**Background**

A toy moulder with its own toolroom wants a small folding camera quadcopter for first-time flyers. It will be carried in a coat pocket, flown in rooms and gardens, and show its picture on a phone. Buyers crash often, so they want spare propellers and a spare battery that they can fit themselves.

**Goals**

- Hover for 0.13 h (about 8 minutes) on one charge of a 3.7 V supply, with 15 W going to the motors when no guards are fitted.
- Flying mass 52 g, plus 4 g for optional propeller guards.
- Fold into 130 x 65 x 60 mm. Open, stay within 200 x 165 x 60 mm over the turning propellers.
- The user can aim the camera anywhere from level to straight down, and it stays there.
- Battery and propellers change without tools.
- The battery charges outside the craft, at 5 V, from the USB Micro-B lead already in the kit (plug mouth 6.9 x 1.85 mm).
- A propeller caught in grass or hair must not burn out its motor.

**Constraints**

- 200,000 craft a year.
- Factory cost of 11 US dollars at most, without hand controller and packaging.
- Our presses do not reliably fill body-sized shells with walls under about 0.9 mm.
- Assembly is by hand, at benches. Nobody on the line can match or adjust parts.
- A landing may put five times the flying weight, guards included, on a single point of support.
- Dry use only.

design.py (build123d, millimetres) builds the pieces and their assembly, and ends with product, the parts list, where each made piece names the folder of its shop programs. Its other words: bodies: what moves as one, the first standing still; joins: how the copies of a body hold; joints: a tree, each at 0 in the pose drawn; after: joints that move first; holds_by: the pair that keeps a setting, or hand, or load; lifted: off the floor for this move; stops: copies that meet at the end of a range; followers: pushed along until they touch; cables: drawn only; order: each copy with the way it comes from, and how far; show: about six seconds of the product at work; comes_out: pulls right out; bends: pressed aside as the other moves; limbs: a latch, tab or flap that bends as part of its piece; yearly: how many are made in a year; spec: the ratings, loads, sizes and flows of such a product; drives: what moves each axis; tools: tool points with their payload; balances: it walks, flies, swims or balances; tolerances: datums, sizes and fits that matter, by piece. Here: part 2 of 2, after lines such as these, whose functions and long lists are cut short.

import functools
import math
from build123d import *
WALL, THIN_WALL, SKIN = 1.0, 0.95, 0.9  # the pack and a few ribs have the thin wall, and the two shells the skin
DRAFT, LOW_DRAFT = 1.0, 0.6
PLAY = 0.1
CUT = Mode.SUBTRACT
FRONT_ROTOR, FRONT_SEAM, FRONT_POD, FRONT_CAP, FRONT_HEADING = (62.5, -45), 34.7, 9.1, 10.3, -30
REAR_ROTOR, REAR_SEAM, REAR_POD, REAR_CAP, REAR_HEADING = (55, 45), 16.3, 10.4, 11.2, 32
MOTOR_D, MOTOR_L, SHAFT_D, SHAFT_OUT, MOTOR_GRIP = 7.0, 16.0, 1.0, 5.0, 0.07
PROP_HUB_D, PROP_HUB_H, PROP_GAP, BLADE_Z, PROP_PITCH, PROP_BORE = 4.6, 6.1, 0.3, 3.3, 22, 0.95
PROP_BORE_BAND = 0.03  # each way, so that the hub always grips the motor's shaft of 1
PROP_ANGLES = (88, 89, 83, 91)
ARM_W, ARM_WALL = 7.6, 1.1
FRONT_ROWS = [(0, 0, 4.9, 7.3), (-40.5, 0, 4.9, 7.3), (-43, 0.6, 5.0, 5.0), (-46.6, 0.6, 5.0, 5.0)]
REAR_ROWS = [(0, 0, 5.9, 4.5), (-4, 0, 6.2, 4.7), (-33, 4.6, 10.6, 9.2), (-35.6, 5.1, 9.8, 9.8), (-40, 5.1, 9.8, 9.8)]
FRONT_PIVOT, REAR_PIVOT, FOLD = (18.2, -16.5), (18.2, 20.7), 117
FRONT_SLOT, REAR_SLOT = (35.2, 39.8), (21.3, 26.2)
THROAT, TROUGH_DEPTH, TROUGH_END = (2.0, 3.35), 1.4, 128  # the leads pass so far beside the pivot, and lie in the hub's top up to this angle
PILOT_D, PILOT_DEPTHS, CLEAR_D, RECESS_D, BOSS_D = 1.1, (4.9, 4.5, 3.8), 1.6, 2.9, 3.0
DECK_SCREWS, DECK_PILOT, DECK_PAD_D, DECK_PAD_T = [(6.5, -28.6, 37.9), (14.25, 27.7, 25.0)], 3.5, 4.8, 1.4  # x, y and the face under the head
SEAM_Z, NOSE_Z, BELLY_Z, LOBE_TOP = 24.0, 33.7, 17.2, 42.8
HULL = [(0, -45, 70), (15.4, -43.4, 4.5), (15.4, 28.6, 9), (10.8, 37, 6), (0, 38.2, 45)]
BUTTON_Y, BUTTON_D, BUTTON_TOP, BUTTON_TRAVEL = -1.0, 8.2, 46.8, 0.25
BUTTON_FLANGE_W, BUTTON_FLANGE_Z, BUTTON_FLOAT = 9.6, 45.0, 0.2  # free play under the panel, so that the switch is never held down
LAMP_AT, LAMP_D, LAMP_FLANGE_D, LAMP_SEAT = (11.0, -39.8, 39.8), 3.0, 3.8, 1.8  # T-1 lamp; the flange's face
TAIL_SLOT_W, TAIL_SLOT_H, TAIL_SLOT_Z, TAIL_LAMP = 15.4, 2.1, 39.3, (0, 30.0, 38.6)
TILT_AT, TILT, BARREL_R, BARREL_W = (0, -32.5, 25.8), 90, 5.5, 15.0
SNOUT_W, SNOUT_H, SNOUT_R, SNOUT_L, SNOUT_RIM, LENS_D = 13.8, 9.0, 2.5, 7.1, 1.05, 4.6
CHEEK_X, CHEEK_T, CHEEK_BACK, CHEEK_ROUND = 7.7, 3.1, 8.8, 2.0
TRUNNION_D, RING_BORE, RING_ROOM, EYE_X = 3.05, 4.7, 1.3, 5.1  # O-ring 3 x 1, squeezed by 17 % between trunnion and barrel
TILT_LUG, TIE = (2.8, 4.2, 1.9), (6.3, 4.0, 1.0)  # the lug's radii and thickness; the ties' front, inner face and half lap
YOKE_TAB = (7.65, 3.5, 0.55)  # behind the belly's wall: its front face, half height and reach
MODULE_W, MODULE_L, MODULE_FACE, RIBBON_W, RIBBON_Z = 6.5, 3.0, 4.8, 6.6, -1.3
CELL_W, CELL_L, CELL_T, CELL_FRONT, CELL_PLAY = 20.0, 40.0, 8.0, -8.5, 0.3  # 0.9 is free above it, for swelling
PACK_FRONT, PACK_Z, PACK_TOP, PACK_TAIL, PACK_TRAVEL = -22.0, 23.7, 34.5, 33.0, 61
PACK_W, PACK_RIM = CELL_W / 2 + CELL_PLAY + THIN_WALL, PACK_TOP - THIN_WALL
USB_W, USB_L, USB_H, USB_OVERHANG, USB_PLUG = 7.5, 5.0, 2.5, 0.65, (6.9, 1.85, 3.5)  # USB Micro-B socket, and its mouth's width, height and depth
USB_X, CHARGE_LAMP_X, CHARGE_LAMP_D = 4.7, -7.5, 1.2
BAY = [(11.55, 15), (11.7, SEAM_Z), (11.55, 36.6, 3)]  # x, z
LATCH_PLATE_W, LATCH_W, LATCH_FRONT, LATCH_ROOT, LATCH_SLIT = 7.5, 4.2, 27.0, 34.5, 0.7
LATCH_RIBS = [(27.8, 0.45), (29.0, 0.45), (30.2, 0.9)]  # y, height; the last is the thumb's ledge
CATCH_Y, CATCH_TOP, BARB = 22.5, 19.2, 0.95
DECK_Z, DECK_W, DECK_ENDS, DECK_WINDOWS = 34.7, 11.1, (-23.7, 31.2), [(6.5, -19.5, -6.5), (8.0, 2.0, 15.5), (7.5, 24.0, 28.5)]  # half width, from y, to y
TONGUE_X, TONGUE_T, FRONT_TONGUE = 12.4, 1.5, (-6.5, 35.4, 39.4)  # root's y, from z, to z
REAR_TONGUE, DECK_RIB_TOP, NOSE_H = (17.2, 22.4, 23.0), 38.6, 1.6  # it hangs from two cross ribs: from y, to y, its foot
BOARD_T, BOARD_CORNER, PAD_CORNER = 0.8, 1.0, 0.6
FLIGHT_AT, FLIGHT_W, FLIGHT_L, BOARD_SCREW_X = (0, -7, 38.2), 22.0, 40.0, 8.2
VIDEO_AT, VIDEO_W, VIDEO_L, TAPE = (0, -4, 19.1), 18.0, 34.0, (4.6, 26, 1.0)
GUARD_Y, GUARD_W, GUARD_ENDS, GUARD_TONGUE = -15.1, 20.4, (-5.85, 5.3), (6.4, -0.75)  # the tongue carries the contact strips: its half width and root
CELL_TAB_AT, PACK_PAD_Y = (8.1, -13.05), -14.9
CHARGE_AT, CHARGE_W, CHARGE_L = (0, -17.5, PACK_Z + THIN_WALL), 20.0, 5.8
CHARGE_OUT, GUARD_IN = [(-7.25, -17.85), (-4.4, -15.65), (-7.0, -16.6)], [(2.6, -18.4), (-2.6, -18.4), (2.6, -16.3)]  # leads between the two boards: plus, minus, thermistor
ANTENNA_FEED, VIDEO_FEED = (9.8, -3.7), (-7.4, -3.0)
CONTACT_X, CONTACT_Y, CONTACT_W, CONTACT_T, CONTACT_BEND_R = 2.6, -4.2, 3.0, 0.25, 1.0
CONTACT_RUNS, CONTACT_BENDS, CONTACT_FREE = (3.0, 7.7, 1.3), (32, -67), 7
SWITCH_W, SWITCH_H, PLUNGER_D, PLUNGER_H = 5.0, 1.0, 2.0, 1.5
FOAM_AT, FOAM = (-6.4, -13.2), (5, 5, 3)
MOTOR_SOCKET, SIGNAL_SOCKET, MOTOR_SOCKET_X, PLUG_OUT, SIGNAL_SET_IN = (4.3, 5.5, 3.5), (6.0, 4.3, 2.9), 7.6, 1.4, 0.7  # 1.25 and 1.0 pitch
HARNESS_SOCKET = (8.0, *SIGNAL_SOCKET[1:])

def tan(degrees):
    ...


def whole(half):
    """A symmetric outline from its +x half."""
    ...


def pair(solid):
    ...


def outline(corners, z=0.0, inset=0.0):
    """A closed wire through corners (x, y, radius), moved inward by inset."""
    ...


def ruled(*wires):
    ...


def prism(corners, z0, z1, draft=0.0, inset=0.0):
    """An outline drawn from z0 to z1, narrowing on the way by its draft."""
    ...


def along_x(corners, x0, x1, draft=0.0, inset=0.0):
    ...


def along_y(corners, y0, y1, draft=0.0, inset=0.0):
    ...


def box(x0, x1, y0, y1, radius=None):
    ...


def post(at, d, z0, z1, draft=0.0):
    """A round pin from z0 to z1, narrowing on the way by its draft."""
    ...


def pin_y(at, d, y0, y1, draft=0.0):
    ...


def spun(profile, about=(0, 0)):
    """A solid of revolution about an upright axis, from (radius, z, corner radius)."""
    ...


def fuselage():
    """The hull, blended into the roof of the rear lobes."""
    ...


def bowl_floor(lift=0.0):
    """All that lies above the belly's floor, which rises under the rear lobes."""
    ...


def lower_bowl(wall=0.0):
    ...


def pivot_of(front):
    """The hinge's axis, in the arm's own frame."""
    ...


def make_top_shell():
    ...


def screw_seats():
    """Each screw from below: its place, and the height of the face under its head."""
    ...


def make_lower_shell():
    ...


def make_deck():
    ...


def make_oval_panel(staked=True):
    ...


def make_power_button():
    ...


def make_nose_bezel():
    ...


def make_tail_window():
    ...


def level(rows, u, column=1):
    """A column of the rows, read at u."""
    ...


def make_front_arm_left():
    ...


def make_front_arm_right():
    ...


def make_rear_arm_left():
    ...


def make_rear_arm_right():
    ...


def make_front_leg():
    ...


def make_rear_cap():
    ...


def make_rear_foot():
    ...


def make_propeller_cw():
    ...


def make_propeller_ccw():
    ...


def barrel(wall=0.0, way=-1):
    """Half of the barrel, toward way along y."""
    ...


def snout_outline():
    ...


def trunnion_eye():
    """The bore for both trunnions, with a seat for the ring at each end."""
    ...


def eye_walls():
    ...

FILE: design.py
def make_camera_front():
    inner, outer, thick = TILT_LUG
    with BuildPart() as part:
        add([barrel(), along_y(snout_outline(), -SNOUT_L, -1, -DRAFT)])
        fillet(part.edges().group_by(Axis.Y)[0], 0.25)
        with BuildPart(mode=CUT):
            add([barrel(WALL), along_y(snout_outline(), -MODULE_FACE, 0, -DRAFT, WALL)])
            add(eye_walls(), mode=CUT)
        add(trunnion_eye(), mode=CUT)
        add(along_y(snout_outline(), -SNOUT_L, -MODULE_FACE - WALL, inset=SNOUT_RIM), mode=CUT)
        add(pin_y((0, 0), LENS_D + PLAY, -SNOUT_L, 0), mode=CUT)
        add(pair(along_y(box(MODULE_W / 2 + PLAY / 2, MODULE_W / 2 + WALL + PLAY, -2, 2), -MODULE_FACE, 2 - MODULE_FACE)))
        add(along_x([(0, inner), (0, outer), (-thick, outer - 0.4), (-thick, inner)], BARREL_W / 2 - 0.5, BARREL_W / 2 + 1.3))  # stop lug
    return part.part


def make_camera_back():
    with BuildPart() as part:
        add(barrel(way=1))
        with BuildPart(mode=CUT):
            add(barrel(WALL, 1))
            add(eye_walls(), mode=CUT)
        add([trunnion_eye(), along_y(box(-RIBBON_W / 2 - 0.4, RIBBON_W / 2 + 0.4, RIBBON_Z - 0.7, RIBBON_Z + 0.7, 0.4), 2, 8)], mode=CUT)
        # Tabs that locate it in the front
        for side in (1, -1):
            for x in (-3.2, 3.2):
                add(along_y(box(x - 0.8, x + 0.8, side * 3.2, side * 4.25), -1.2, 5) & barrel(way=1).fuse(barrel(WALL + PLAY)))
    return part.part


def make_lens_faceplate():
    with BuildPart() as part:
        add(prism(snout_outline(), 0, WALL, inset=SNOUT_RIM + PLAY / 2))
        add(post((0, 0), LENS_D + PLAY, 0, WALL, -10), mode=CUT)
    return part.part


def cheek_outline():
    return [(-BARREL_R, -BARREL_R, BARREL_R - 0.02), (CHEEK_BACK, -BARREL_R), (CHEEK_BACK, BARREL_R), (-BARREL_R, BARREL_R, BARREL_R - 0.02)]


def make_camera_cheek():
    """x runs rearward, and z outward from the face toward the barrel."""
    _, outer, thick = TILT_LUG
    (front, face, lap), tip, roof = TIE, EYE_X + PLAY - CHEEK_X, CHEEK_T - WALL
    with BuildPart() as part:
        add(prism(cheek_outline(), 0, CHEEK_T, DRAFT))
        fillet(part.edges().group_by(Axis.Z)[-1].sort_by(Axis.X)[:-1], CHEEK_ROUND)
        with BuildPart(mode=CUT) as room:
            add(prism(cheek_outline(), 0, roof, DRAFT, WALL))
            fillet(room.edges().group_by(Axis.Z)[-1].sort_by(Axis.X)[:-1], CHEEK_ROUND - WALL)
        # Shoulder, trunnion, the two tilt stops and the tab behind the belly's wall
        add(spun([(0, roof + 0.3), (2.5, roof + 0.3), (2.5, 0), (TRUNNION_D / 2, 0), (TRUNNION_D / 2, tip + 0.3), (TRUNNION_D / 2 - 0.3, tip), (0, tip)]))
        add([prism(box(0, ARM_WALL, 2.0, outer + 0.5), 0.1, roof + 0.2), prism([(-0.8, -thick), (-4.4, -thick), (-3.8, -thick - ARM_WALL), (-0.8, -thick - ARM_WALL)], 0.1, roof + 0.2)])
        seat, height, reach = YOKE_TAB
        add(prism(box(seat, CHEEK_BACK - PLAY, -height, height), CHEEK_T - 0.5, CHEEK_T + reach))
        # Two ties that lap with the other cheek's, so that the pair is one yoke; the lower one crosses the opening under the barrel
        middle = (front + CHEEK_BACK) / 2
        for side, (x0, x1) in ((1, (front + PLAY, middle - 0.01)), (-1, (middle + 0.01, CHEEK_BACK - PLAY))):
            add(prism(box(front, CHEEK_BACK - 0.5, side * face, side * (BARREL_R - 0.7)), 0, roof + 0.2))
            add(prism(box(front, CHEEK_BACK, side * face, side * BARREL_R), 0, lap - CHEEK_X, LOW_DRAFT))
            add(prism(box(x0, x1, side * (face + PLAY), side * (BARREL_R - PLAY)), lap - CHEEK_X, 0.02 - lap - CHEEK_X))
    return part.part


# ---- Battery pack ----


def pack_plan(inset, rear):
    """The tray, whose nose is tapered so that it finds its way between the guides."""
    x, y = PACK_W - inset, PACK_FRONT + inset
    return whole([(x - 0.6, y), (x, y + 1.5), (x, rear)])


def pack_pocket(wall=THIN_WALL):
    return prism(pack_plan(wall, CELL_FRONT + CELL_L + CELL_PLAY + THIN_WALL - wall), PACK_Z + wall, 38, -LOW_DRAFT)


def tail_pocket():
    """The hollow behind the cell's end wall. Its flared mouth chamfers the tail panel's top edge."""
    top, inset, x = BAY[-1][1] - PLAY, THIN_WALL + 0.75, PACK_W - THIN_WALL + PLAY
    rings = [outline(whole(HULL), z, inset + more) for z, more in ((15, (top - 15) * tan(LOW_DRAFT)), (top - 0.5, 0), (top + PLAY, -0.6))]
    behind = along_x([(PACK_TAIL - 0.02, 15), (PACK_TAIL - 0.02, PACK_Z), (PACK_TAIL - 0.17, 38), (45, 38), (45, 15)], -x, x)
    return ruled(*rings) & behind & prism(box(-x, x, 30, 45), 38, 15, LOW_DRAFT) & bowl_floor(WALL)


def latch_gap():
    """The room between the latch and the tray's closed floor, drawn from the middle toward +x."""
    top, riser, plate = CATCH_TOP + PLAY + WALL, LATCH_FRONT + 1.2, BELLY_Z + WALL
    side = [(CATCH_Y - 2.5, top), (riser, top, 0.5), (riser, plate), (riser + 2, plate + 0.08), (PACK_TAIL, plate + 0.6), (PACK_TAIL, PACK_Z - PLAY), (CATCH_Y - 2.5, PACK_Z - PLAY)]
    return along_x(side, 0, 24, -LOW_DRAFT)


def guard_plan():
    (half, root), (front, rear) = GUARD_TONGUE, GUARD_ENDS
    return whole([(half, front, BOARD_CORNER), (half, root, BOARD_CORNER), (GUARD_W / 2, root, BOARD_CORNER), (GUARD_W / 2, rear, BOARD_CORNER)])


def charge_openings(y0=PACK_FRONT - 1):
    """For a USB Micro-B plug, and for the light of the charge lamp."""
    x, z, half = USB_PLUG[0] / 2 + 2 * PLAY, CHARGE_AT[2] + BOARD_T + USB_H / 2, USB_PLUG[1] / 2 + PLAY
    return [along_y(box(USB_X - x, USB_X + x, z - half, z + half, 0.4), y0, PACK_FRONT + WALL), pin_y((CHARGE_LAMP_X, z - 0.5), CHARGE_LAMP_D, y0, PACK_FRONT + WALL)]


@functools.cache
def make_battery_case():
    tail_plan, hook, cell = box(-BAY[1][0] + 0.15, BAY[1][0] - 0.15, PACK_TAIL, 45), CATCH_TOP + PLAY, CELL_FRONT - CELL_PLAY
    with BuildPart() as tail:
        add([fuselage() & prism(tail_plan, SEAM_Z, 40, DRAFT), lower_bowl() & prism(tail_plan, SEAM_Z, 15, DRAFT)])
        add(along_y(whole(BAY), 20, 45, inset=0.1), mode=Mode.INTERSECT)
        add(along_x([(PACK_TAIL - 1, PACK_RIM), (PACK_TAIL + 0.2, PACK_RIM), (PACK_TAIL + 3.2, 38), (PACK_TAIL - 1, 38)], -15, 15), mode=CUT)  # lead-in at the corners
        level_sides = along_x([(LATCH_FRONT, BELLY_Z), (LATCH_FRONT + 3.3, BELLY_Z), (LATCH_ROOT + 0.5, BELLY_Z + 0.9), (LATCH_ROOT + 0.5, 22), (LATCH_FRONT, 22)], -10, 10)
        add(prism(box(-LATCH_PLATE_W, LATCH_PLATE_W, LATCH_FRONT, LATCH_ROOT + 0.5, 1.05), 15, 21) & bowl_floor().fuse(level_sides))
        add(prism(box(-LATCH_PLATE_W - 1, LATCH_PLATE_W + 1, LATCH_FRONT - 1, LATCH_FRONT + 2), BELLY_Z + WALL, 22), mode=CUT)
    with BuildPart() as tray:
        add(prism(pack_plan(0, PACK_TAIL + PLAY), PACK_Z, PACK_RIM, -LOW_DRAFT))
        add(along_x([(PACK_FRONT - 1, PACK_Z + 0.9), (PACK_FRONT - 1, PACK_Z - 0.1), (PACK_FRONT + 1, PACK_Z - 0.1)], -15, 15), mode=CUT)
        add(prism(box(-PACK_W + 2, PACK_W - 2, CATCH_Y - 2.5, PACK_TAIL), PACK_Z - PLAY, PACK_Z))
        add(pack_pocket(), mode=CUT)
        # Five pillars carry the protection board. The charge board lies between the front three, and the rear two keep the cell from both
        front, rear = (CHARGE_AT[1] + way * (CHARGE_L / 2 + 1.5 * PLAY) for way in (-1, 1))
        add(prism(box(-2.5, -0.5, PACK_FRONT + 0.6, front), PACK_RIM - BOARD_T, PACK_Z + 0.7, -LOW_DRAFT))
        for x, y0, y1 in ((GUARD_W / 2 - 1, rear, rear + WALL), (GUARD_W / 2 - 1.4, GUARD_Y + GUARD_ENDS[1] - 0.8, cell - PLAY)):
            add(pair(prism(box(x, PACK_W - 0.6, y0, y1), PACK_RIM, PACK_Z + 0.7, -LOW_DRAFT)))
        add(Pos(0, GUARD_Y) * prism(guard_plan(), PACK_RIM - BOARD_T, PACK_RIM, inset=-PLAY), mode=CUT)
        add(charge_openings(), mode=CUT)
    with BuildPart() as part:
        add([tail.part, tray.part])
        # Latch: a tongue between two slits, with finger ribs and a barb
        add(along_x([(LATCH_FRONT, BELLY_Z + 0.5), (LATCH_FRONT + 1.2, BELLY_Z + 0.5), (LATCH_FRONT + 1.2, hook + WALL), (CATCH_Y - 2, hook + WALL), (CATCH_Y - 2, hook + 0.2), (CATCH_Y - 0.6, hook - BARB),
                     (CATCH_Y - PLAY, hook - BARB), (CATCH_Y - PLAY, hook), (LATCH_FRONT, hook)], -LATCH_W, LATCH_W))
        add([tail_pocket(), *pair(latch_gap())], mode=CUT)
        add(pair(prism(box(LATCH_W, LATCH_W + LATCH_SLIT, LATCH_FRONT - 1, LATCH_ROOT), 15, 21)), mode=CUT)
        for y, height in LATCH_RIBS:
            add(along_x([(y - 0.35, BELLY_Z + 0.3), (y - 0.3, BELLY_Z - height), (y + 0.2, BELLY_Z - height), (y + 0.1 + height, BELLY_Z + 0.3)], 0.2 - LATCH_W, LATCH_W - 0.2))
    return part.part


def make_battery_lid():
    x, notch, board = PACK_W + PLAY, CONTACT_X + CONTACT_W / 2 + 0.8, GUARD_Y + GUARD_ENDS[1] + PLAY / 2
    with BuildPart() as part:
        add(prism(whole([(notch, PACK_PAD_Y + 2.6, 0.6), (notch, PACK_PAD_Y - 3), (notch + 1.5, PACK_FRONT), (x - 0.6, PACK_FRONT), (x, PACK_FRONT + 1.5), (x, PACK_TAIL)]), 0, THIN_WALL))
        add(along_x([(PACK_FRONT, 0.45), (PACK_FRONT + 1, THIN_WALL), (PACK_FRONT, THIN_WALL)], -15, 15), mode=CUT)
        # A rib between the board's edge and the cell, which also locates the lid between the rear pillars for welding
        add(prism(box(1.5 - GUARD_W / 2 + PLAY, GUARD_W / 2 - 1.5 - PLAY, board, CELL_FRONT - CELL_PLAY), 0, -2))
    return part.part


# ---- Electrics ----


def board(width, length, holes=()):
    with BuildPart() as part:
        with BuildSketch():
            RectangleRounded(width, length, BOARD_CORNER)
            for at in holes:
                with Locations(at):
                    Circle(CLEAR_D / 2, mode=CUT)
        extrude(amount=BOARD_T)
    return part.part


BOARD_HOLES = [(side * BOARD_SCREW_X, BUTTON_Y - FLIGHT_AT[1]) for side in (1, -1)]


def make_flight_board():
    return board(FLIGHT_W, FLIGHT_L, BOARD_HOLES)


def make_video_board():
    return board(VIDEO_W, VIDEO_L)


def make_protection_board():
    with BuildPart() as part:
        add(prism(guard_plan(), 0, BOARD_T))
    return part.part


def make_charge_board():
    return board(CHARGE_W, CHARGE_L)


def make_battery_contact():
    """A leaf: its foot lies on z = 0, and it rises along +x to a knee that bears on the pack's pad."""
    mid = CONTACT_BEND_R + CONTACT_T / 2
    points, heading, reach = [Vector(0, CONTACT_T / 2)], 0, [0, *(mid * tan(abs(a) / 2) for a in CONTACT_BENDS), 0]
    for k, run in enumerate(CONTACT_RUNS):
        points.append(points[-1] + Vector(reach[k] + run + reach[k + 1], 0).rotate(Axis.Z, heading))
        heading += (*CONTACT_BENDS, 0)[k]
    with BuildPart() as part:
        with BuildSketch(Plane.XZ):
            with BuildLine():
                FilletPolyline(*points, radius=mid)
            trace(line_width=CONTACT_T)
        extrude(amount=CONTACT_W / 2, both=True)
    return part.part


def pad(width, length, height):
    with BuildPart() as part:
        with BuildSketch():
            RectangleRounded(width, length, PAD_CORNER)
        extrude(amount=height)
    return part.part


def make_barometer_foam():
    return pad(*FOAM)


def make_board_tape():
    return pad(*TAPE)


def make_cell():
    with BuildPart() as part:
        Box(CELL_W, CELL_L, CELL_T, align=(Align.CENTER, Align.MIN, Align.MIN))
        fillet(part.edges().filter_by(Axis.Y), 1.5)
    return part.part


def make_motor():
    with BuildPart() as part:
        add(spun([(0, -MOTOR_L), (MOTOR_D / 2, -MOTOR_L), (MOTOR_D / 2, 0, 0.3), (1.3, 0), (1.3, 0.4), (0.52, 0.4), (0.52, 2 - MOTOR_L), (0, 2 - MOTOR_L)]))
    return part.part


def make_motor_shaft():
    with BuildPart() as part:
        add(post((0, 0), SHAFT_D, 2.02 - MOTOR_L, SHAFT_OUT))
    return part.part


def make_lamp():
    with BuildPart() as part:
        add(spun([(0, -1), (LAMP_FLANGE_D / 2, -1), (LAMP_FLANGE_D / 2, 0), (LAMP_D / 2, 0), (LAMP_D / 2, 4.1, 1.45), (0, 4.1)]))
        add(pair(prism(box(1.0, 1.5, -0.25, 0.25), -1, -2)))
    return part.part


def make_camera_module():
    with BuildPart() as part:
        Box(MODULE_W, MODULE_W, MODULE_L, align=(Align.CENTER, Align.CENTER, Align.MAX))
        add(spun([(0, 0), (LENS_D / 2, 0), (LENS_D / 2, 1.9), (1.8, 1.9), (1.2, 1.4), (0.7, 1.7, 0.8), (0, 1.7)]))
    return part.part


def make_switch():
    with BuildPart() as part:
        Box(SWITCH_W, SWITCH_W, SWITCH_H, align=(Align.CENTER, Align.CENTER, Align.MIN))
        add(post((0, 0), PLUNGER_D + 0.06, 0.5 - BUTTON_TRAVEL, SWITCH_H), mode=CUT)
    return part.part


def make_switch_plunger():
    with BuildPart() as part:
        add(post((0, 0), PLUNGER_D, 0.5, PLUNGER_H))
    return part.part


def plug_section(width, height):
    """A plug with its key on top."""
    return whole([(width / 2 - 0.5, 0.5), (width / 2 - 0.5, height - 0.9), (0.5, height - 0.9), (0.5, height - 0.4)])


def socket(width, depth, height):
    """Its mouth is at y = 0 and faces +y."""
    with BuildPart() as part:
        Box(width, depth, height, align=(Align.CENTER, Align.MAX, Align.MIN))
        add(along_y(plug_section(width, height), 0, -3), mode=CUT)
    return part.part


def plug(width, depth, height):
    with BuildPart() as part:
        add(along_y(plug_section(width, height), 0, -3, inset=-0.01))
        add(along_y(box(-width / 2 + 0.2, width / 2 - 0.2, 0.4, height - 0.4), 0, PLUG_OUT))
    return part.part


def make_charge_socket():
    """USB Micro-B. Its mouth is at y = 0 and faces -y; its soldered side lies on z = 0."""
    width, height, depth = USB_PLUG
    low = (USB_H - height) / 2
    with BuildPart() as part:
        Box(USB_W, USB_L, USB_H, align=(Align.CENTER, Align.MIN, Align.MIN))
        add(along_y(whole([(width / 2 - 0.75, low), (width / 2, low + 0.75), (width / 2, low + height, 0.4)]), 0, depth), mode=CUT)
        add(along_y(box(-2.5, 2.5, low + 1, low + 1.6), 0.8, depth))
    return part.part


def make_ring():
    with BuildPart() as part:
        Torus(2, 0.5)
    return part.part


def screw(length):
    with BuildPart() as part:
        add(spun([(0, -length), (0.15, -length), (0.7, 1.1 - length), (0.7, 0), (1.35, 0), (1.35, 1.15, 0.6), (0, 1.15)]))
        add([prism(box(-a, a, -b, b), 1.15, 0.5) for a, b in ((0.8, 0.17), (0.17, 0.8))], mode=CUT)
    return part.part


# ---- Places ----


def arm_place(front, side):
    rotor, seam, heading = (FRONT_ROTOR, FRONT_SEAM, FRONT_HEADING) if front else (REAR_ROTOR, REAR_SEAM, REAR_HEADING)
    return Location((side * rotor[0], rotor[1], seam), (0, 0, heading if side > 0 else 180 - heading))


CORNERS = [(True, 1), (True, -1), (False, 1), (False, -1)]  # front or rear, and the side; +x is the craft's left
MOTOR_PLACES = [arm_place(front, side) * Pos(0, 0, (FRONT_POD if front else REAR_POD) - WALL) for front, side in CORNERS]
PROP_PLACES = [place * Location((0, 0, WALL + PROP_GAP), (0, 0, angle)) for place, angle in zip(MOTOR_PLACES, PROP_ANGLES)]
FLIGHT_TOP, FLIGHT_FRONT, FLIGHT_REAR = FLIGHT_AT[2] + BOARD_T, FLIGHT_AT[1] - FLIGHT_L / 2, FLIGHT_AT[1] + FLIGHT_L / 2
VIDEO_TOP, VIDEO_REAR = VIDEO_AT[2] + BOARD_T, VIDEO_AT[1] + VIDEO_L / 2
MOTOR_PLUG_PLACES = [Location((side * MOTOR_SOCKET_X, FLIGHT_FRONT if front else FLIGHT_REAR, FLIGHT_TOP), (0, 0, 180 * front)) for front, side in CORNERS]
SIGNAL_PLUG_PLACES = [mouth * Pos(0, -SIGNAL_SET_IN) for mouth in (Location((0, FLIGHT_FRONT, FLIGHT_TOP), (0, 0, 180)), Location((0, VIDEO_REAR, VIDEO_TOP)))]
HARNESS_PLACE = Location((0, FLIGHT_REAR - SIGNAL_SET_IN, FLIGHT_TOP))
CAMERA = Location(TILT_AT)
CHEEK_PLACES = [CAMERA * Location(Plane((side * CHEEK_X, 0, 0), x_dir=(0, 1, 0), z_dir=(side, 0, 0))) for side in (1, -1)]

if __name__ == "__main__":
    leg, rear_cap, foot, cw, ccw = make_front_leg(), make_rear_cap(), make_rear_foot(), make_propeller_cw(), make_propeller_ccw()
    motor, shaft, lamp, cheek, ring, contact = make_motor(), make_motor_shaft(), make_lamp(), make_camera_cheek(), make_ring(), make_battery_contact()
    long_screw, short_screw = screw(5), screw(4)
    motor_socket, motor_plug, signal_socket, signal_plug = socket(*MOTOR_SOCKET), plug(*MOTOR_SOCKET), socket(*SIGNAL_SOCKET), plug(*SIGNAL_SOCKET)
    assembly = Compound(children=[
        Location((0, 0, 0)) * make_lower_shell(),  # Lower shell-1
        Location((0, 0, 0)) * make_top_shell(),  # Top shell-1
        Location((0, 0, 0)) * make_deck(),  # Deck-1
        Location((0, 0, 0)) * make_oval_panel(),  # Oval panel-1
        Location((0, BUTTON_Y, BUTTON_TOP)) * make_power_button(),  # Power button-1
        Location((0, 0, 0)) * make_nose_bezel(),  # Nose bezel-1
        Location((0, 0, 0)) * make_tail_window(),  # Tail window-1
        *[Location((side * LAMP_AT[0], *LAMP_AT[1:]), (90, 0, 0)) * lamp for side in (1, -1)],  # Nose lamp
        Location(TAIL_LAMP, (-90, 0, 0)) * lamp,  # Tail lamp-1
        arm_place(True, 1) * make_front_arm_left(),  # Front arm left-1
        arm_place(True, -1) * make_front_arm_right(),  # Front arm right-1
        arm_place(False, 1) * make_rear_arm_left(),  # Rear arm left-1
        arm_place(False, -1) * make_rear_arm_right(),  # Rear arm right-1
        *[arm_place(True, side) * leg for side in (1, -1)],  # Front leg
        *[arm_place(False, side) * rear_cap for side in (1, -1)],  # Rear cap
        *[Location((side * REAR_ROTOR[0], REAR_ROTOR[1], 0)) * foot for side in (1, -1)],  # Rear foot
        *[MOTOR_PLACES[k] * motor for k in (0, 3)],  # Motor CW
        *[MOTOR_PLACES[k] * motor for k in (1, 2)],  # Motor CCW
        *[MOTOR_PLACES[k] * shaft for k in (0, 3)],  # Motor shaft CW
        *[MOTOR_PLACES[k] * shaft for k in (1, 2)],  # Motor shaft CCW
        *[PROP_PLACES[k] * cw for k in (0, 3)],  # Propeller CW
        *[PROP_PLACES[k] * ccw for k in (1, 2)],  # Propeller CCW
        CAMERA * make_camera_front(),  # Camera front-1
        CAMERA * make_camera_back(),  # Camera back-1
        CAMERA * Location((0, -MODULE_FACE - WALL, 0), (90, 0, 0)) * make_lens_faceplate(),  # Lens faceplate-1
        CAMERA * Location((0, -MODULE_FACE, 0), (90, 0, 0)) * make_camera_module(),  # Camera module-1
        *[place * cheek for place in CHEEK_PLACES],  # Camera cheek
        *[CAMERA * Location((side * (BARREL_W - RING_ROOM) / 2, 0, 0), (0, 90, 0)) * ring for side in (1, -1)],  # Friction ring
        Location((0, 0, 0)) * make_battery_case(),  # Battery case-1
        Location((0, 0, PACK_RIM)) * make_battery_lid(),  # Battery lid-1
        Location((0, CELL_FRONT, PACK_Z + THIN_WALL)) * make_cell(),  # Cell-1
        Location((0, GUARD_Y, PACK_RIM), (0, 180, 0)) * make_protection_board(),  # Protection board-1
        Location(CHARGE_AT) * make_charge_board(),  # Charge board-1
        Location(CHARGE_AT) * Location((USB_X, -CHARGE_L / 2 - USB_OVERHANG, BOARD_T)) * make_charge_socket(),  # Charge socket-1
        Location(FLIGHT_AT) * make_flight_board(),  # Flight board-1

        *[Location(Plane((side * CONTACT_X, CONTACT_Y, FLIGHT_AT[2]), x_dir=(0, -1, 0), z_dir=(0, 0, -1))) * contact for side in (1, -1)],  # Battery contact
        Location((0, BUTTON_Y, FLIGHT_TOP)) * make_switch(),  # Power switch-1
        Location((0, BUTTON_Y, FLIGHT_TOP)) * make_switch_plunger(),  # Switch plunger-1
        Location((*FOAM_AT, FLIGHT_TOP)) * make_barometer_foam(),  # Barometer foam-1
        Location(VIDEO_AT) * make_video_board(),  # Video board-1
        Location((*VIDEO_AT[:2], BELLY_Z + SKIN)) * make_board_tape(),  # Board tape-1
        *[place * motor_socket for place in MOTOR_PLUG_PLACES],  # Motor socket
        *[place * motor_plug for place in MOTOR_PLUG_PLACES],  # Motor plug
        *[place * signal_socket for place in SIGNAL_PLUG_PLACES],  # Signal socket
        *[place * signal_plug for place in SIGNAL_PLUG_PLACES],  # Signal plug
        HARNESS_PLACE * socket(*HARNESS_SOCKET),  # Harness socket-1
        HARNESS_PLACE * plug(*HARNESS_SOCKET),  # Harness plug-1
        *[Location((side * at[0], at[1], z), (180, 0, 0)) * long_screw for at, z in screw_seats()[:2] for side in (1, -1)],  # Long screw
        *[Location((side * at[0], at[1], z), (180, 0, 0)) * short_screw for at, z in screw_seats()[2:] for side in (1, -1)],  # Short screw
        *[Location((side * BOARD_SCREW_X, BUTTON_Y, FLIGHT_TOP)) * short_screw for side in (1, -1)],  # Short screw
        *[Location((side * x, y, z)) * short_screw for x, y, z in DECK_SCREWS for side in (1, -1)],  # Short screw
    ])


# ---- The product ----

GREY, LIGHT_GREY = "#868b8a plastic", "#9da1a0 plastic"
ARMS = ["front left", "front right", "rear left", "rear right"]
ARM_COPIES = [["Front arm left-1", "Front leg-1", "Motor CW-1"], ["Front arm right-1", "Front leg-2", "Motor CCW-1"],
              ["Rear arm left-1", "Rear cap-1", "Motor CCW-2", "Rear foot-1"], ["Rear arm right-1", "Rear cap-2", "Motor CW-2", "Rear foot-2"]]
ROTOR_COPIES = [["Motor shaft CW-1", "Propeller CW-1"], ["Motor shaft CCW-1", "Propeller CCW-1"], ["Motor shaft CCW-2", "Propeller CCW-2"], ["Motor shaft CW-2", "Propeller CW-2"]]
PIVOTS = [(side * (FRONT_PIVOT if front else REAR_PIVOT)[0], (FRONT_PIVOT if front else REAR_PIVOT)[1], sum(FRONT_SLOT if front else REAR_SLOT) / 2) for front, side in CORNERS]
FOLD_AXES = [(0, 0, side if front else -side) for front, side in CORNERS]
MOTOR_NAME = "coreless brushed motor 7 x 16, 3.7 V 2 A, shaft 1, "
SWITCH_NAME = "tactile switch 5 x 5 x 1.5, 12 V 50 mA, 1.6 N"


def made(name, material="ABS", finish=GREY, **more):
    return {name: {"folder": name.lower().replace(" ", "_"), "material": material, "finish": finish, **more}}


def bought(name, sold_as, material, finish, grams):
    return {name: {"bought": sold_as, "material": material, "finish": finish, "grams": grams}}


def detent(k):
    front, side = CORNERS[k]
    xs, name = sorted((side * (TONGUE_X - 0.4), side * 15.3)), f"{ARMS[k]} detent"
    if front:
        root, low, high = FRONT_TONGUE
        return {"name": name, "of": "Deck-1", "box": [[xs[0], FRONT_PIVOT[1] - 2.5, low - 0.2], [xs[1], root - 0.05, high + 0.3]],
                "at": [side * (TONGUE_X + TONGUE_T / 2), root, (low + high) / 2], "axis": [0, 0, -side], "range": [0, 5]}
    y0, y1, foot = REAR_TONGUE
    return {"name": name, "of": "Deck-1", "box": [[xs[0], y0 - 0.4, foot - 0.2], [xs[1], y1 + 0.4, DECK_Z - 0.05]],
            "at": [side * (TONGUE_X + TONGUE_T / 2), (y0 + y1) / 2, DECK_Z], "axis": [0, side, 0], "range": [0, 5]}


def on_arm(k, point, way):
    """A cable's point and heading, given in the frame of the arm on the +x side."""
    front, side = CORNERS[k]
    place = arm_place(front, 1)
    at, ahead = ((place * Pos(*p)).position for p in (point, Vector(point) + Vector(way)))
    return [f"{ARMS[k]} arm", [side * at.X, at.Y, at.Z], [side * (ahead - at).X, (ahead - at).Y, (ahead - at).Z]]


def on_frame(side, *rows):
    return [["frame", [side * p[0], p[1], p[2]], [side * w[0], w[1], w[2]]] for p, w in rows]


def motor_lead(k, pole):
    """AWG 28. From the motor's base up the well, along the channel, up beside the journal and in a bow to the plug.
    The bow pays out what folding takes. Plus, which is red or white, goes to pin 1 of every socket."""
    front, side = CORNERS[k]
    rows, (pu, pw), out = FRONT_ROWS if front else REAR_ROWS, pivot_of(front), -1 if front else 1
    lane = pole * side * out
    base, top, w = (FRONT_POD if front else REAR_POD) - WALL - MOTOR_L, rows[-1][2], lane * 0.32
    run, beside = lambda u: level(rows, u) + 2.1 + w, pw + out * sum(THROAT) / 2
    lead = [((-1.8, w, base - 0.3), (-1, 0, -0.3)), ((-3.2, w, base - 0.55), (-1, 0, 0)), ((-5.2, w, base + 1.5), (0, 0, 1)), ((-5.2, w, 0.2), (0, 0, 1)),
            ((-7.4, out * 0.7 + w, level(rows, -7.4) + 2.3), (-1, out * 0.5, 0)), ((-10.5, out * 2.05, run(-10.5) + 0.1), (-1, out * 0.15, 0)),
            ((-13, out * 2.15, run(-13)), (-1, 0, 0.14 * (not front))), ((-28.5, out * 2.15, run(-28.5)), (-1, 0, 0.14 * (not front))),
            ((rows[-3][0], beside, run(rows[-3][0])), (-1, 0, 0)), ((pu + 3.6, beside + out * 0.1, top - 2.2 + w), (-1, out * 0.1, 0.35)), ((pu + 0.6, pw + out * 2.97, top - 0.5 + w), (-1, 0, 0.7))]
    x, z = MOTOR_SOCKET_X + lane * 0.62, FLIGHT_TOP + MOTOR_SOCKET[2] / 2
    if front:
        inboard = [((14.2, -18.4, 40.7 + w), (-1, -0.1, 0.1)), ((12.2, -21.2, 41 + w), (0, -1, 0)), ((12.6, -28.5, 41 + w), (0, -1, 0)), ((10, -31.6 + w, z + w), (-1, 0, 0)), ((x, FLIGHT_FRONT - PLUG_OUT, z), (0, 1, 0))]
    else:
        inboard = [((14.6, 23.2 - w, 27.4), (-1, 0.2, 0.9)), ((13.3, 24 - w, 31), (0, 0.1, 1)), ((13.3, 24.9 - w, 36), (0, 0.3, 1)), ((13 - w, 27.2, 39.1 + w), (-0.3, 1, 0.5)),
                   ((10.3, 29.4 - w, 39.9), (-1, 0, 0.1)), ((x, 27, 40.2), (0, -1, 0.1)), ((x, 20, z), (0, -1, 0)), ((x, FLIGHT_REAR + PLUG_OUT, z), (0, -1, 0))]
    colours = ("red", "blue") if k in (0, 3) else ("white", "black")
    return {"d": 0.6, "finish": f"{colours[pole < 0]} plastic", "through": [*(on_arm(k, *row) for row in lead), *on_frame(side, *inboard)]}


def lamp_lead(side, pole):
    """45 long, so that the top shell lies beside the body while its plug goes in. The spare length is stowed across the nose."""
    (x, flange, z), w = LAMP_AT, pole * 0.25
    layer = z + side * 1.1 + w
    return {"d": 0.4, "finish": f"{'red' if pole > 0 else 'black'} plastic", "through": on_frame(
        side, ((x + pole * 1.25, flange + 2, z), (-0.6, 1, 0)), ((8.0, -36.2 + w, z + w), (-1, 0, 0)), ((2, -39.3, layer), (-1, 0, 0)), ((-5.2, -39.3, layer), (-1, 0, 0)), ((-7.4, -37.4, layer + side), (0, 1, 0)),
        ((-5.2, -35, layer + side * 0.6), (1, 0, 0)), ((3.5, -35.2, layer), (1, 0, 0)), ((5.6, -33.2, layer), (0, 1, 0)), ((3.4, -31.1, layer + 0.3), (-1, 0, 0)),
        ((1 + pole * 0.5, FLIGHT_FRONT - PLUG_OUT + SIGNAL_SET_IN, FLIGHT_TOP + 1.5), (0, 1, 0)))}


def harness_pin(pin):
    return (2.5 - pin, FLIGHT_REAR + PLUG_OUT - SIGNAL_SET_IN, FLIGHT_TOP + 1.5), (0, -1, 0)


def tail_lead(pole):
    return {"d": 0.4, "finish": f"{'red' if pole > 0 else 'black'} plastic", "through": on_frame(
        1, ((pole * 1.25, TAIL_LAMP[1] - 2, TAIL_LAMP[2]), (0, -1, 0)), ((pole * 0.5 - 4, 21, 39.8), (0, -1, 0.1)), harness_pin(4 if pole > 0 else 5))}


def video_lead(pin, colour):
    """Under the pack, between the two rails, up behind the lead guard and over the deck."""
    w = (1.5 - pin) * 0.55
    return {"d": 0.5, "finish": f"{colour} plastic", "through": on_frame(
        1, ((1.5 - pin, VIDEO_REAR + PLUG_OUT - SIGNAL_SET_IN, VIDEO_TOP + 1.5), (0, 1, 0)), ((4.6, 16.6 - w, 21.2 + w), (1, 0, 0)), ((9.8, 14.55, 21.2 + w), (1, -0.1, 0)), ((11.2, 14.5, 21.3 + w), (1, 0, 0.2)),
        ((13.3, 14.3 + w, 24.2), (0, 0, 1)), ((13.3, 14.3 + w, 35.5), (0, 0, 1)), ((10.5, 16.4 + w, 38.9), (-1, 0.6, 0.2)), ((5.5, 18 - w, 39.4), (-1, 0, 0.1)), harness_pin(pin))}


def cell_tab(side):
    x, y = CELL_TAB_AT
    return {"d": 1.2, "finish": f"{'red' if side > 0 else 'black'} plastic", "through": on_frame(side, ((x - 1, CELL_FRONT, 28.5), (0, -1, 0)), ((x, y, PACK_RIM - BOARD_T), (0, 0, 1)))}


def charge_lead(k, colour):
    """With a bow, so that both boards lie flat on the bench while it is soldered."""
    (x0, y0), (x1, y1), z = CHARGE_OUT[k], GUARD_IN[k], (29, 27.4, 28.2)[k]
    return {"d": 0.5, "finish": f"{colour} plastic", "through": on_frame(
        1, ((x0, y0, CHARGE_AT[2] + BOARD_T), (0, 0.3, 1)), ((x0, -13.3, z - 0.4), (0.2, 1, 0)), (((x0 + x1) / 2 + 1.2, -11, z), (1, 0, 0.2)),
        ((x1 + 2, -13.5, z + 0.8), (0, -1, 0.1)), ((x1, y1, PACK_RIM - BOARD_T), (0, -0.6, 1)))}


UP, DOWN = [0, 0, 1], [0, 0, -1]
PARKED = {f"{name} rotor": angle if k in (0, 3) else 180 - angle for k, (name, angle) in enumerate(zip(ARMS, PROP_ANGLES))}  # blades along the arm
ABS_PIECES = ["Lower shell", "Top shell", "Deck", "Power button", "Nose bezel", "Front arm left", "Front arm right", "Rear arm left", "Rear arm right", "Front leg", "Rear cap",
              "Camera front", "Camera back", "Lens faceplate", "Camera cheek", "Battery case", "Battery lid"]

product = {
    "name": "Folding mini camera quadcopter",
    "yearly": 200000,
    "pieces": {
        **{name: piece for each in ABS_PIECES for name, piece in made(each).items()},
        **made("Oval panel", set=True),
        **made("Tail window", "PC", "#1c1c1e plastic"),
        **made("Rear foot", "TPE", "#303030 plastic"),
        **made("Propeller CW", "PP", LIGHT_GREY),
        **made("Propeller CCW", "PP", LIGHT_GREY),
        **made("Battery contact", "phosphor bronze", "gold", flexible=True),
        **made("Flight board", "FR4", "green plastic"),
        **made("Video board", "FR4", "green plastic"),
        **made("Protection board", "FR4", "green plastic"),
        **made("Charge board", "FR4", "green plastic"),
        **made("Barometer foam", "foam", "black rubber"),
        **made("Board tape", "foam", "black rubber"),
        **bought("Motor CW", MOTOR_NAME + "clockwise", "steel", "nickel", 2.68),
        **bought("Motor CCW", MOTOR_NAME + "anticlockwise", "steel", "nickel", 2.68),
        **bought("Motor shaft CW", MOTOR_NAME + "clockwise", "steel", "steel", 0.12),
        **bought("Motor shaft CCW", MOTOR_NAME + "anticlockwise", "steel", "steel", 0.12),
        **bought("Cell", "lithium polymer pouch cell 802040, 3.7 V 600 mAh 25C", "aluminium", "aluminium", 13),
        **bought("Camera module", "camera module 6.5 x 6.5 with ribbon and its own JPEG encoder, OV3660, run at VGA, 2.8 V 0.15 W", "plastic", "#101018 plastic", 0.3),
        **bought("Nose lamp", "white LED 3 mm, 3 V 10 mA, leads cropped", "plastic", "clear", 0.08),
        **bought("Tail lamp", "red LED 3 mm, 2 V 10 mA, leads cropped", "plastic", "red plastic", 0.08),
        **bought("Power switch", SWITCH_NAME, "steel", "steel", 0.06),
        **bought("Switch plunger", SWITCH_NAME, "brass", "brass", 0.02),
        **bought("Motor socket", "keyed board socket, 2 ways, pitch 1.25, 2 A", "plastic", "white plastic", 0.07),
        **bought("Motor plug", "keyed wire plug, 2 ways, pitch 1.25, 2 A", "plastic", "white plastic", 0.04),
        **bought("Signal socket", "keyed board socket, 4 ways, pitch 1.0, 1 A", "plastic", "white plastic", 0.08),
        **bought("Signal plug", "keyed wire plug, 4 ways, pitch 1.0, 1 A", "plastic", "white plastic", 0.04),
        **bought("Harness socket", "keyed board socket, 6 ways, pitch 1.0, 1 A", "plastic", "white plastic", 0.11),
        **bought("Harness plug", "keyed wire plug, 6 ways, pitch 1.0, 1 A", "plastic", "white plastic", 0.05),
        **bought("Charge socket", "USB Micro-B board socket, 5 V 1.8 A", "steel", "nickel", 0.2),
        "Friction ring": {"bought": "ORING 3x1"},
        "Long screw": {"bought": "TAPPING 1.4x5", "finish": "blackened steel"},
        "Short screw": {"bought": "TAPPING 1.4x4", "finish": "blackened steel"},
    },
    "bodies": {
        "frame": ["Lower shell-1"],
        **{f"{name} arm": copies for name, copies in zip(ARMS, ARM_COPIES)},
        **{f"{name} propeller": copies for name, copies in zip(ARMS, ROTOR_COPIES)},
        "camera": ["Camera front-1", "Camera back-1", "Lens faceplate-1", "Camera module-1"],
        "pack": ["Battery case-1", "Battery lid-1", "Cell-1", "Protection board-1", "Charge board-1", "Charge socket-1"],
        "button": ["Power button-1"],
        "plunger": ["Switch plunger-1"],
    },
    "joins": [
        ["Oval panel-1", "Top shell-1", "stake"], ["Nose bezel-1", "Top shell-1", "glue"], ["Tail window-1", "Top shell-1", "glue"],
        ["Nose lamp-1", "Nose bezel-1", "glue"], ["Nose lamp-2", "Nose bezel-1", "glue"], ["Tail lamp-1", "Deck-1", "glue"],
        *([copies[2], copies[0], "press"] for copies in ARM_COPIES),
        *([copies[1], copies[0], "snap"] for copies in ARM_COPIES),  # the wire cover's two pegs are pressed in as well
        *([copies[3], copies[1], "press"] for copies in ARM_COPIES[2:]),
        *([prop, shaft, "press"] for shaft, prop in ROTOR_COPIES),
        *([f"{piece}-1", "Camera front-1", "glue"] for piece in ("Camera back", "Lens faceplate", "Camera module")),
        ["Camera cheek-2", "Camera cheek-1", "glue"], ["Camera cheek-1", "Lower shell-1", "glue"], ["Camera cheek-2", "Lower shell-1", "glue"],
        ["Battery lid-1", "Battery case-1", "weld"], ["Cell-1", "Battery case-1", "glue"],
        *([copy, "Flight board-1", "solder"] for copy in ("Battery contact-1", "Battery contact-2", "Power switch-1", "Signal socket-1", "Harness socket-1", *(f"Motor socket-{k}" for k in range(1, 5)))),
        ["Charge socket-1", "Charge board-1", "solder"], ["Charge board-1", "Battery case-1", "glue"],
        ["Signal socket-2", "Video board-1", "solder"], ["Barometer foam-1", "Flight board-1", "glue"],
        ["Board tape-1", "Lower shell-1", "glue"], ["Video board-1", "Board tape-1", "glue"],
        # Plugs hold by their contacts and a small ramp, and pull out by hand
        *([f"Motor plug-{k}", f"Motor socket-{k}", "press"] for k in range(1, 5)),
        *([f"Signal plug-{k}", f"Signal socket-{k}", "press"] for k in (1, 2)), ["Harness plug-1", "Harness socket-1", "press"],
    ],
    "joints": [
        *({"name": f"{name} fold", "type": "hinge", "on": "frame", "moves": f"{name} arm", "at": PIVOTS[k], "axis": FOLD_AXES[k], "range": [0, FOLD], "lifted": True, "holds_by": [f"{name} detent", ARM_COPIES[k][0]],
           "after": {**PARKED, **({f"{ARMS[k + 2]} fold": FOLD} if k < 2 else {})}} for k, name in enumerate(ARMS)),
        *({"name": f"{name} rotor", "type": "hinge", "on": f"{name} arm", "moves": f"{name} propeller", "at": MOTOR_PLACES[k].position, "axis": DOWN if k in (0, 3) else UP} for k, name in enumerate(ARMS)),
        {"name": "camera tilt", "type": "hinge", "on": "frame", "moves": "camera", "at": TILT_AT, "axis": [1, 0, 0], "range": [0, TILT], "holds_by": ["Friction ring-1", "Camera front-1"]},
        {"name": "pack slide", "type": "slide", "on": "frame", "moves": "pack", "at": [0, 0, PACK_Z], "axis": [0, 1, 0], "range": [0, PACK_TRAVEL], "comes_out": True,
         "after": {"latch": 5.8}, "holds_by": ["latch", "Lower shell-1"]},
        # The switch's dome lifts the plunger, on which the button rests
        {"name": "button", "type": "slide", "on": "frame", "moves": "button", "at": [0, BUTTON_Y, BUTTON_TOP], "axis": DOWN, "range": [-BUTTON_FLOAT, BUTTON_TRAVEL], "holds_by": ["Power button-1", "Switch plunger-1"]},
        {"name": "switch", "type": "slide", "on": "frame", "moves": "plunger", "at": [0, BUTTON_Y, FLIGHT_TOP], "axis": DOWN, "range": [0, BUTTON_TRAVEL]},
    ],
    "limbs": [
        *(detent(k) for k in range(4)),
        {"name": "latch", "of": "Battery case-1", "box": [[-LATCH_W - 0.2, CATCH_Y - 2.5, BELLY_Z - 1], [LATCH_W + 0.2, LATCH_ROOT - 0.2, 21]], "at": [0, LATCH_ROOT, BELLY_Z + 1.2], "axis": [-1, 0, 0], "range": [0, 6]},
    ],
    "followers": [{"joint": f"{name} detent", "between": [f"{name} detent", ARM_COPIES[k][0]], "toward": -1} for k, name in enumerate(ARMS)]
    + [{"joint": "switch", "between": ["Switch plunger-1", "Power button-1"], "toward": -1}],
    "stops": [
        *({"joint": f"{name} fold", "at": at, "between": [ARM_COPIES[k][0], "Top shell-1"]} for k, name in enumerate(ARMS) for at in (0, FOLD)),
        *({"joint": "camera tilt", "at": at, "between": ["Camera front-1", "Camera cheek-1"]} for at in (0, TILT)),
        {"joint": "button", "at": -BUTTON_FLOAT, "between": ["Power button-1", "Oval panel-1"]},
        {"joint": "button", "at": BUTTON_TRAVEL, "between": ["Power button-1", "Switch plunger-1"]},
        {"joint": "pack slide", "at": 0, "between": ["Battery case-1", "Lower shell-1"]},
    ],
    "bends": [[f"Battery contact-{k}", other] for k in (1, 2) for other in ("Protection board-1", "Battery case-1")],
    # 0.7 mN m an ampere. Hovering: 22,000 rpm, 0.65 mN m and 1 A a motor. Full throttle: 28,000 rpm, 1.05 mN m, 1.6 A and 24 g a rotor.
    "drives": [{"joint": f"{name} rotor", "by": [ARM_COPIES[k][2], ROTOR_COPIES[k][0]], "rated": 0.0008, "peak": 0.00135, "speed": 28000 * 6} for k, name in enumerate(ARMS)],
    "tools": [{"on": "Lower shell-1", "at": [0, 0, BELLY_Z], "payload_kg": 0.004}],  # an allowance for propeller guards
    "balances": True,
    "tolerances": {f"Propeller {hand}": {"features": [{"at": [0, 0, BLADE_Z / 2], "d": PROP_BORE, "size": [-PROP_BORE_BAND, PROP_BORE_BAND]}]} for hand in ("CW", "CCW")},
    # VBAT: the cell, 3.7 V, 4 A hovering and 8.5 A at most, through the protection board's switches, its pads and the two leaves to the flight board.
    # VBUS: 5 V from a USB lead, with the pack out; by three leads to the protection board, the charge board gives the cell 0.3 A and watches its thermistor.
    # 3V0 on the flight board: regulator, 60 mA, for the controller, receiver, inertial sensor, barometer and the power button's input.
    # 3V3 on the video board: a booster to 3.6 V and a regulator, 350 mA, from 2.5 to 4.2 V of VBAT by four leads of the harness, which also carry the serial link.
    # 2V8 and 1V5: regulators on 3V3; the ribbon feeds the camera, which sends JPEG frames of about 25 kB, 5 Mbit/s at 25 a second.
    # Each motor: its own low-side MOSFET, diode and 20 milliohm shunt, a two-way socket, and two leads through hub and arm. Blocked, its 1.03 ohm would
    # take 3.6 to 4.1 A: the controller reads each shunt in every PWM period, holds the mean to 2 A, and cuts all four motors after 0.2 s at that limit.
    # Nose lamps, 10 mA each: one MOSFET, a resistor each and the front signal plug. Tail lamp, 5 mA: the same MOSFET, a resistor and two leads of the harness.
    # Stop: the power button, the hand controller's stop key or loss of signal takes all four gates low; pulling the pack breaks VBAT.
    "cables": [
        *(motor_lead(k, pole) for k in range(4) for pole in (1, -1)),
        *(lamp_lead(side, pole) for side in (1, -1) for pole in (1, -1)),
        *(tail_lead(pole) for pole in (1, -1)),
        *(video_lead(pin, colour) for pin, colour in enumerate(("red", "black", "yellow", "white"))),
        cell_tab(1), cell_tab(-1),
        *(charge_lead(k, colour) for k, colour in enumerate(("red", "black", "white"))),
        # The camera's ribbon, with a loop for the whole tilt
        {"d": 0.2, "finish": "orange plastic", "through": [["camera", [0, TILT_AT[1] - MODULE_FACE + MODULE_L, TILT_AT[2] + RIBBON_Z], [0, 1, 0]], ["camera", [0, TILT_AT[1] + BARREL_R - 0.2, TILT_AT[2] + RIBBON_Z], [0, 1, 0]],
                                                           *on_frame(1, ((0, -25.6, 26.8), (0, 0, 1)), ((0, -24.2, 29.2), (0, 1, 0)), ((0, -22.8, 26.8), (0, 0, -1)), ((0, -22.8, 22.8), (0, 0, -1)), ((0, -19.3, VIDEO_TOP + 0.5), (0, 1, 0)))]},
        # The two wire antennas, whose far ends are free; the video board's is tucked between the rails, out of the pack's way
        {"d": 0.5, "finish": "white plastic", "through": on_frame(1, ((*ANTENNA_FEED, FLIGHT_TOP), (0, -0.3, 1)), ((8.6, -9, 42.9), (-0.2, -1, 0)), ((4.2, -20, 43.3), (-0.3, -1, 0)), ((2.5, -33, 43), (0, -1, 0)))},
        {"d": 0.5, "finish": "white plastic", "through": on_frame(1, ((*VIDEO_FEED, VIDEO_TOP), (0, 0.5, 1)), ((-8.4, 1, 22), (0, 1, 0)), ((-8.1, 12, 21.5), (0, 1, 0)), ((-10.2, 14.55, 21), (-1, 0.15, 0)), ((-12.3, 17, 20.6), (0, 1, 0)), ((-12, 24.5, 20.4), (0, 1, 0)))},
    ],
    "order": [
        {"put": ["Lower shell-1"]},
        {"group": "camera", "steps": [
            {"put": ["Camera front-1"]},
            {"put": ["Lens faceplate-1"], "from": [0, -1, 0], "travel": 5},
            {"put": ["Camera module-1"], "from": [0, 1, 0], "travel": 12},
            {"put": ["Camera back-1"], "from": [0, 1, 0], "travel": 8},
            *({"put": [f"{piece}-{k}"], "from": [side, 0, 0], "travel": 12} for piece in ("Friction ring", "Camera cheek") for k, side in ((1, 1), (2, -1)))]},
        {"put": ["@camera"], "path": [[0, 15, 0], [0, 0, 25]]},
        {"put": ["Board tape-1"], "from": UP, "travel": 25},
        {"group": "video", "steps": [{"put": ["Video board-1"]}, {"put": ["Signal socket-2"], "from": UP, "travel": 6}, {"put": ["Signal plug-2"], "from": [0, 1, 0], "travel": 5}]},
        {"put": ["@video"], "from": UP, "travel": 25},
        {"put": ["Deck-1"], "from": UP, "travel": 20},
        {"put": [f"Short screw-{k}" for k in range(5, 9)], "from": UP, "travel": 20},
        {"put": ["Tail lamp-1"], "from": UP, "travel": 8},
        *(step for k, name in enumerate(ARMS) for step in (
            {"group": name, "steps": [{"put": [ARM_COPIES[k][0]]}, {"put": [ARM_COPIES[k][2], ROTOR_COPIES[k][0]], "from": DOWN, "travel": 25},
                                      *({"put": [copy], "from": DOWN, "travel": 14} for copy in ARM_COPIES[k][1::2])]},
            {"put": [f"@{name}"], "from": UP, "travel": 25})),
        {"group": "flight", "steps": [
            {"put": ["Flight board-1"]},
            {"put": ["Power switch-1", "Switch plunger-1"], "from": UP, "travel": 6},
            {"put": ["Signal socket-1", "Harness socket-1", *(f"Motor socket-{k}" for k in range(1, 5)), "Barometer foam-1"], "from": UP, "travel": 6},
            {"put": ["Battery contact-1", "Battery contact-2"], "from": DOWN, "travel": 6}]},
        {"put": ["@flight"], "from": UP, "travel": 12},
        {"put": ["Short screw-3", "Short screw-4"], "from": UP, "travel": 10},
        {"put": ["Motor plug-1", "Motor plug-2"], "path": [[0, -3.3, 0], [0, 0, 8]]},
        {"put": ["Motor plug-3", "Motor plug-4", "Harness plug-1"], "path": [[0, 3.3, 0], [0, 0, 8]]},
        {"group": "top", "steps": [
            {"put": ["Top shell-1"]},
            {"put": ["Tail window-1"], "path": [[0, -3, 0], [0, 0, -20]]},
            {"group": "face", "steps": [{"put": ["Nose bezel-1"]}, {"put": ["Nose lamp-1", "Nose lamp-2"], "from": [0, 1, 0], "travel": 7}]},
            {"put": ["@face"], "from": [0, -1, 0], "travel": 10},
            {"put": ["Power button-1"], "from": UP, "travel": 10},
            {"put": ["Oval panel-1"], "from": UP, "travel": 8}]},
        {"put": ["Signal plug-1"], "path": [[0, -3.3, 0], [0, 0, 8]]},
        {"put": ["@top"], "from": UP, "travel": 25},
        {"put": [*(f"Long screw-{k}" for k in range(1, 5)), "Short screw-1", "Short screw-2"], "from": DOWN, "travel": 25},
        {"group": "pack", "steps": [
            {"put": ["Battery case-1"]},
            {"group": "charger", "steps": [{"put": ["Charge board-1"]}, {"put": ["Charge socket-1"], "from": UP, "travel": 6}]},
            *({"put": [copy], "from": UP, "travel": 14} for copy in ("@charger", "Cell-1", "Protection board-1", "Battery lid-1"))]},
        {"put": ["@pack"], "from": [0, 1, 0], "travel": PACK_TRAVEL},
        {"put": [prop for _, prop in ROTOR_COPIES], "from": UP, "travel": 8},
    ],
    "show": [
        {"move": PARKED, "seconds": 0.3},
        {"move": {f"{name} fold": FOLD for name in ARMS[2:]}, "seconds": 0.8},
        {"move": {f"{name} fold": FOLD for name in ARMS[:2]}, "seconds": 0.8},
        {"move": {f"{name} fold": 0 for name in ARMS[:2]}, "seconds": 0.8},
        {"move": {f"{name} fold": 0 for name in ARMS[2:]}, "seconds": 0.8},
        {"move": {"button": BUTTON_TRAVEL}, "seconds": 0.2},
        {"move": {"button": 0}, "light": True, "seconds": 0.2},
        {"move": {"camera tilt": 60}, "seconds": 0.6},
        {"move": {f"{name} rotor": 2880 for name in ARMS}, "seconds": 2.5, "steady": True},
    ],
    "spec": {"grams": 52, "volts": 3.7, "watts": 15, "run_hours": 0.13},
}
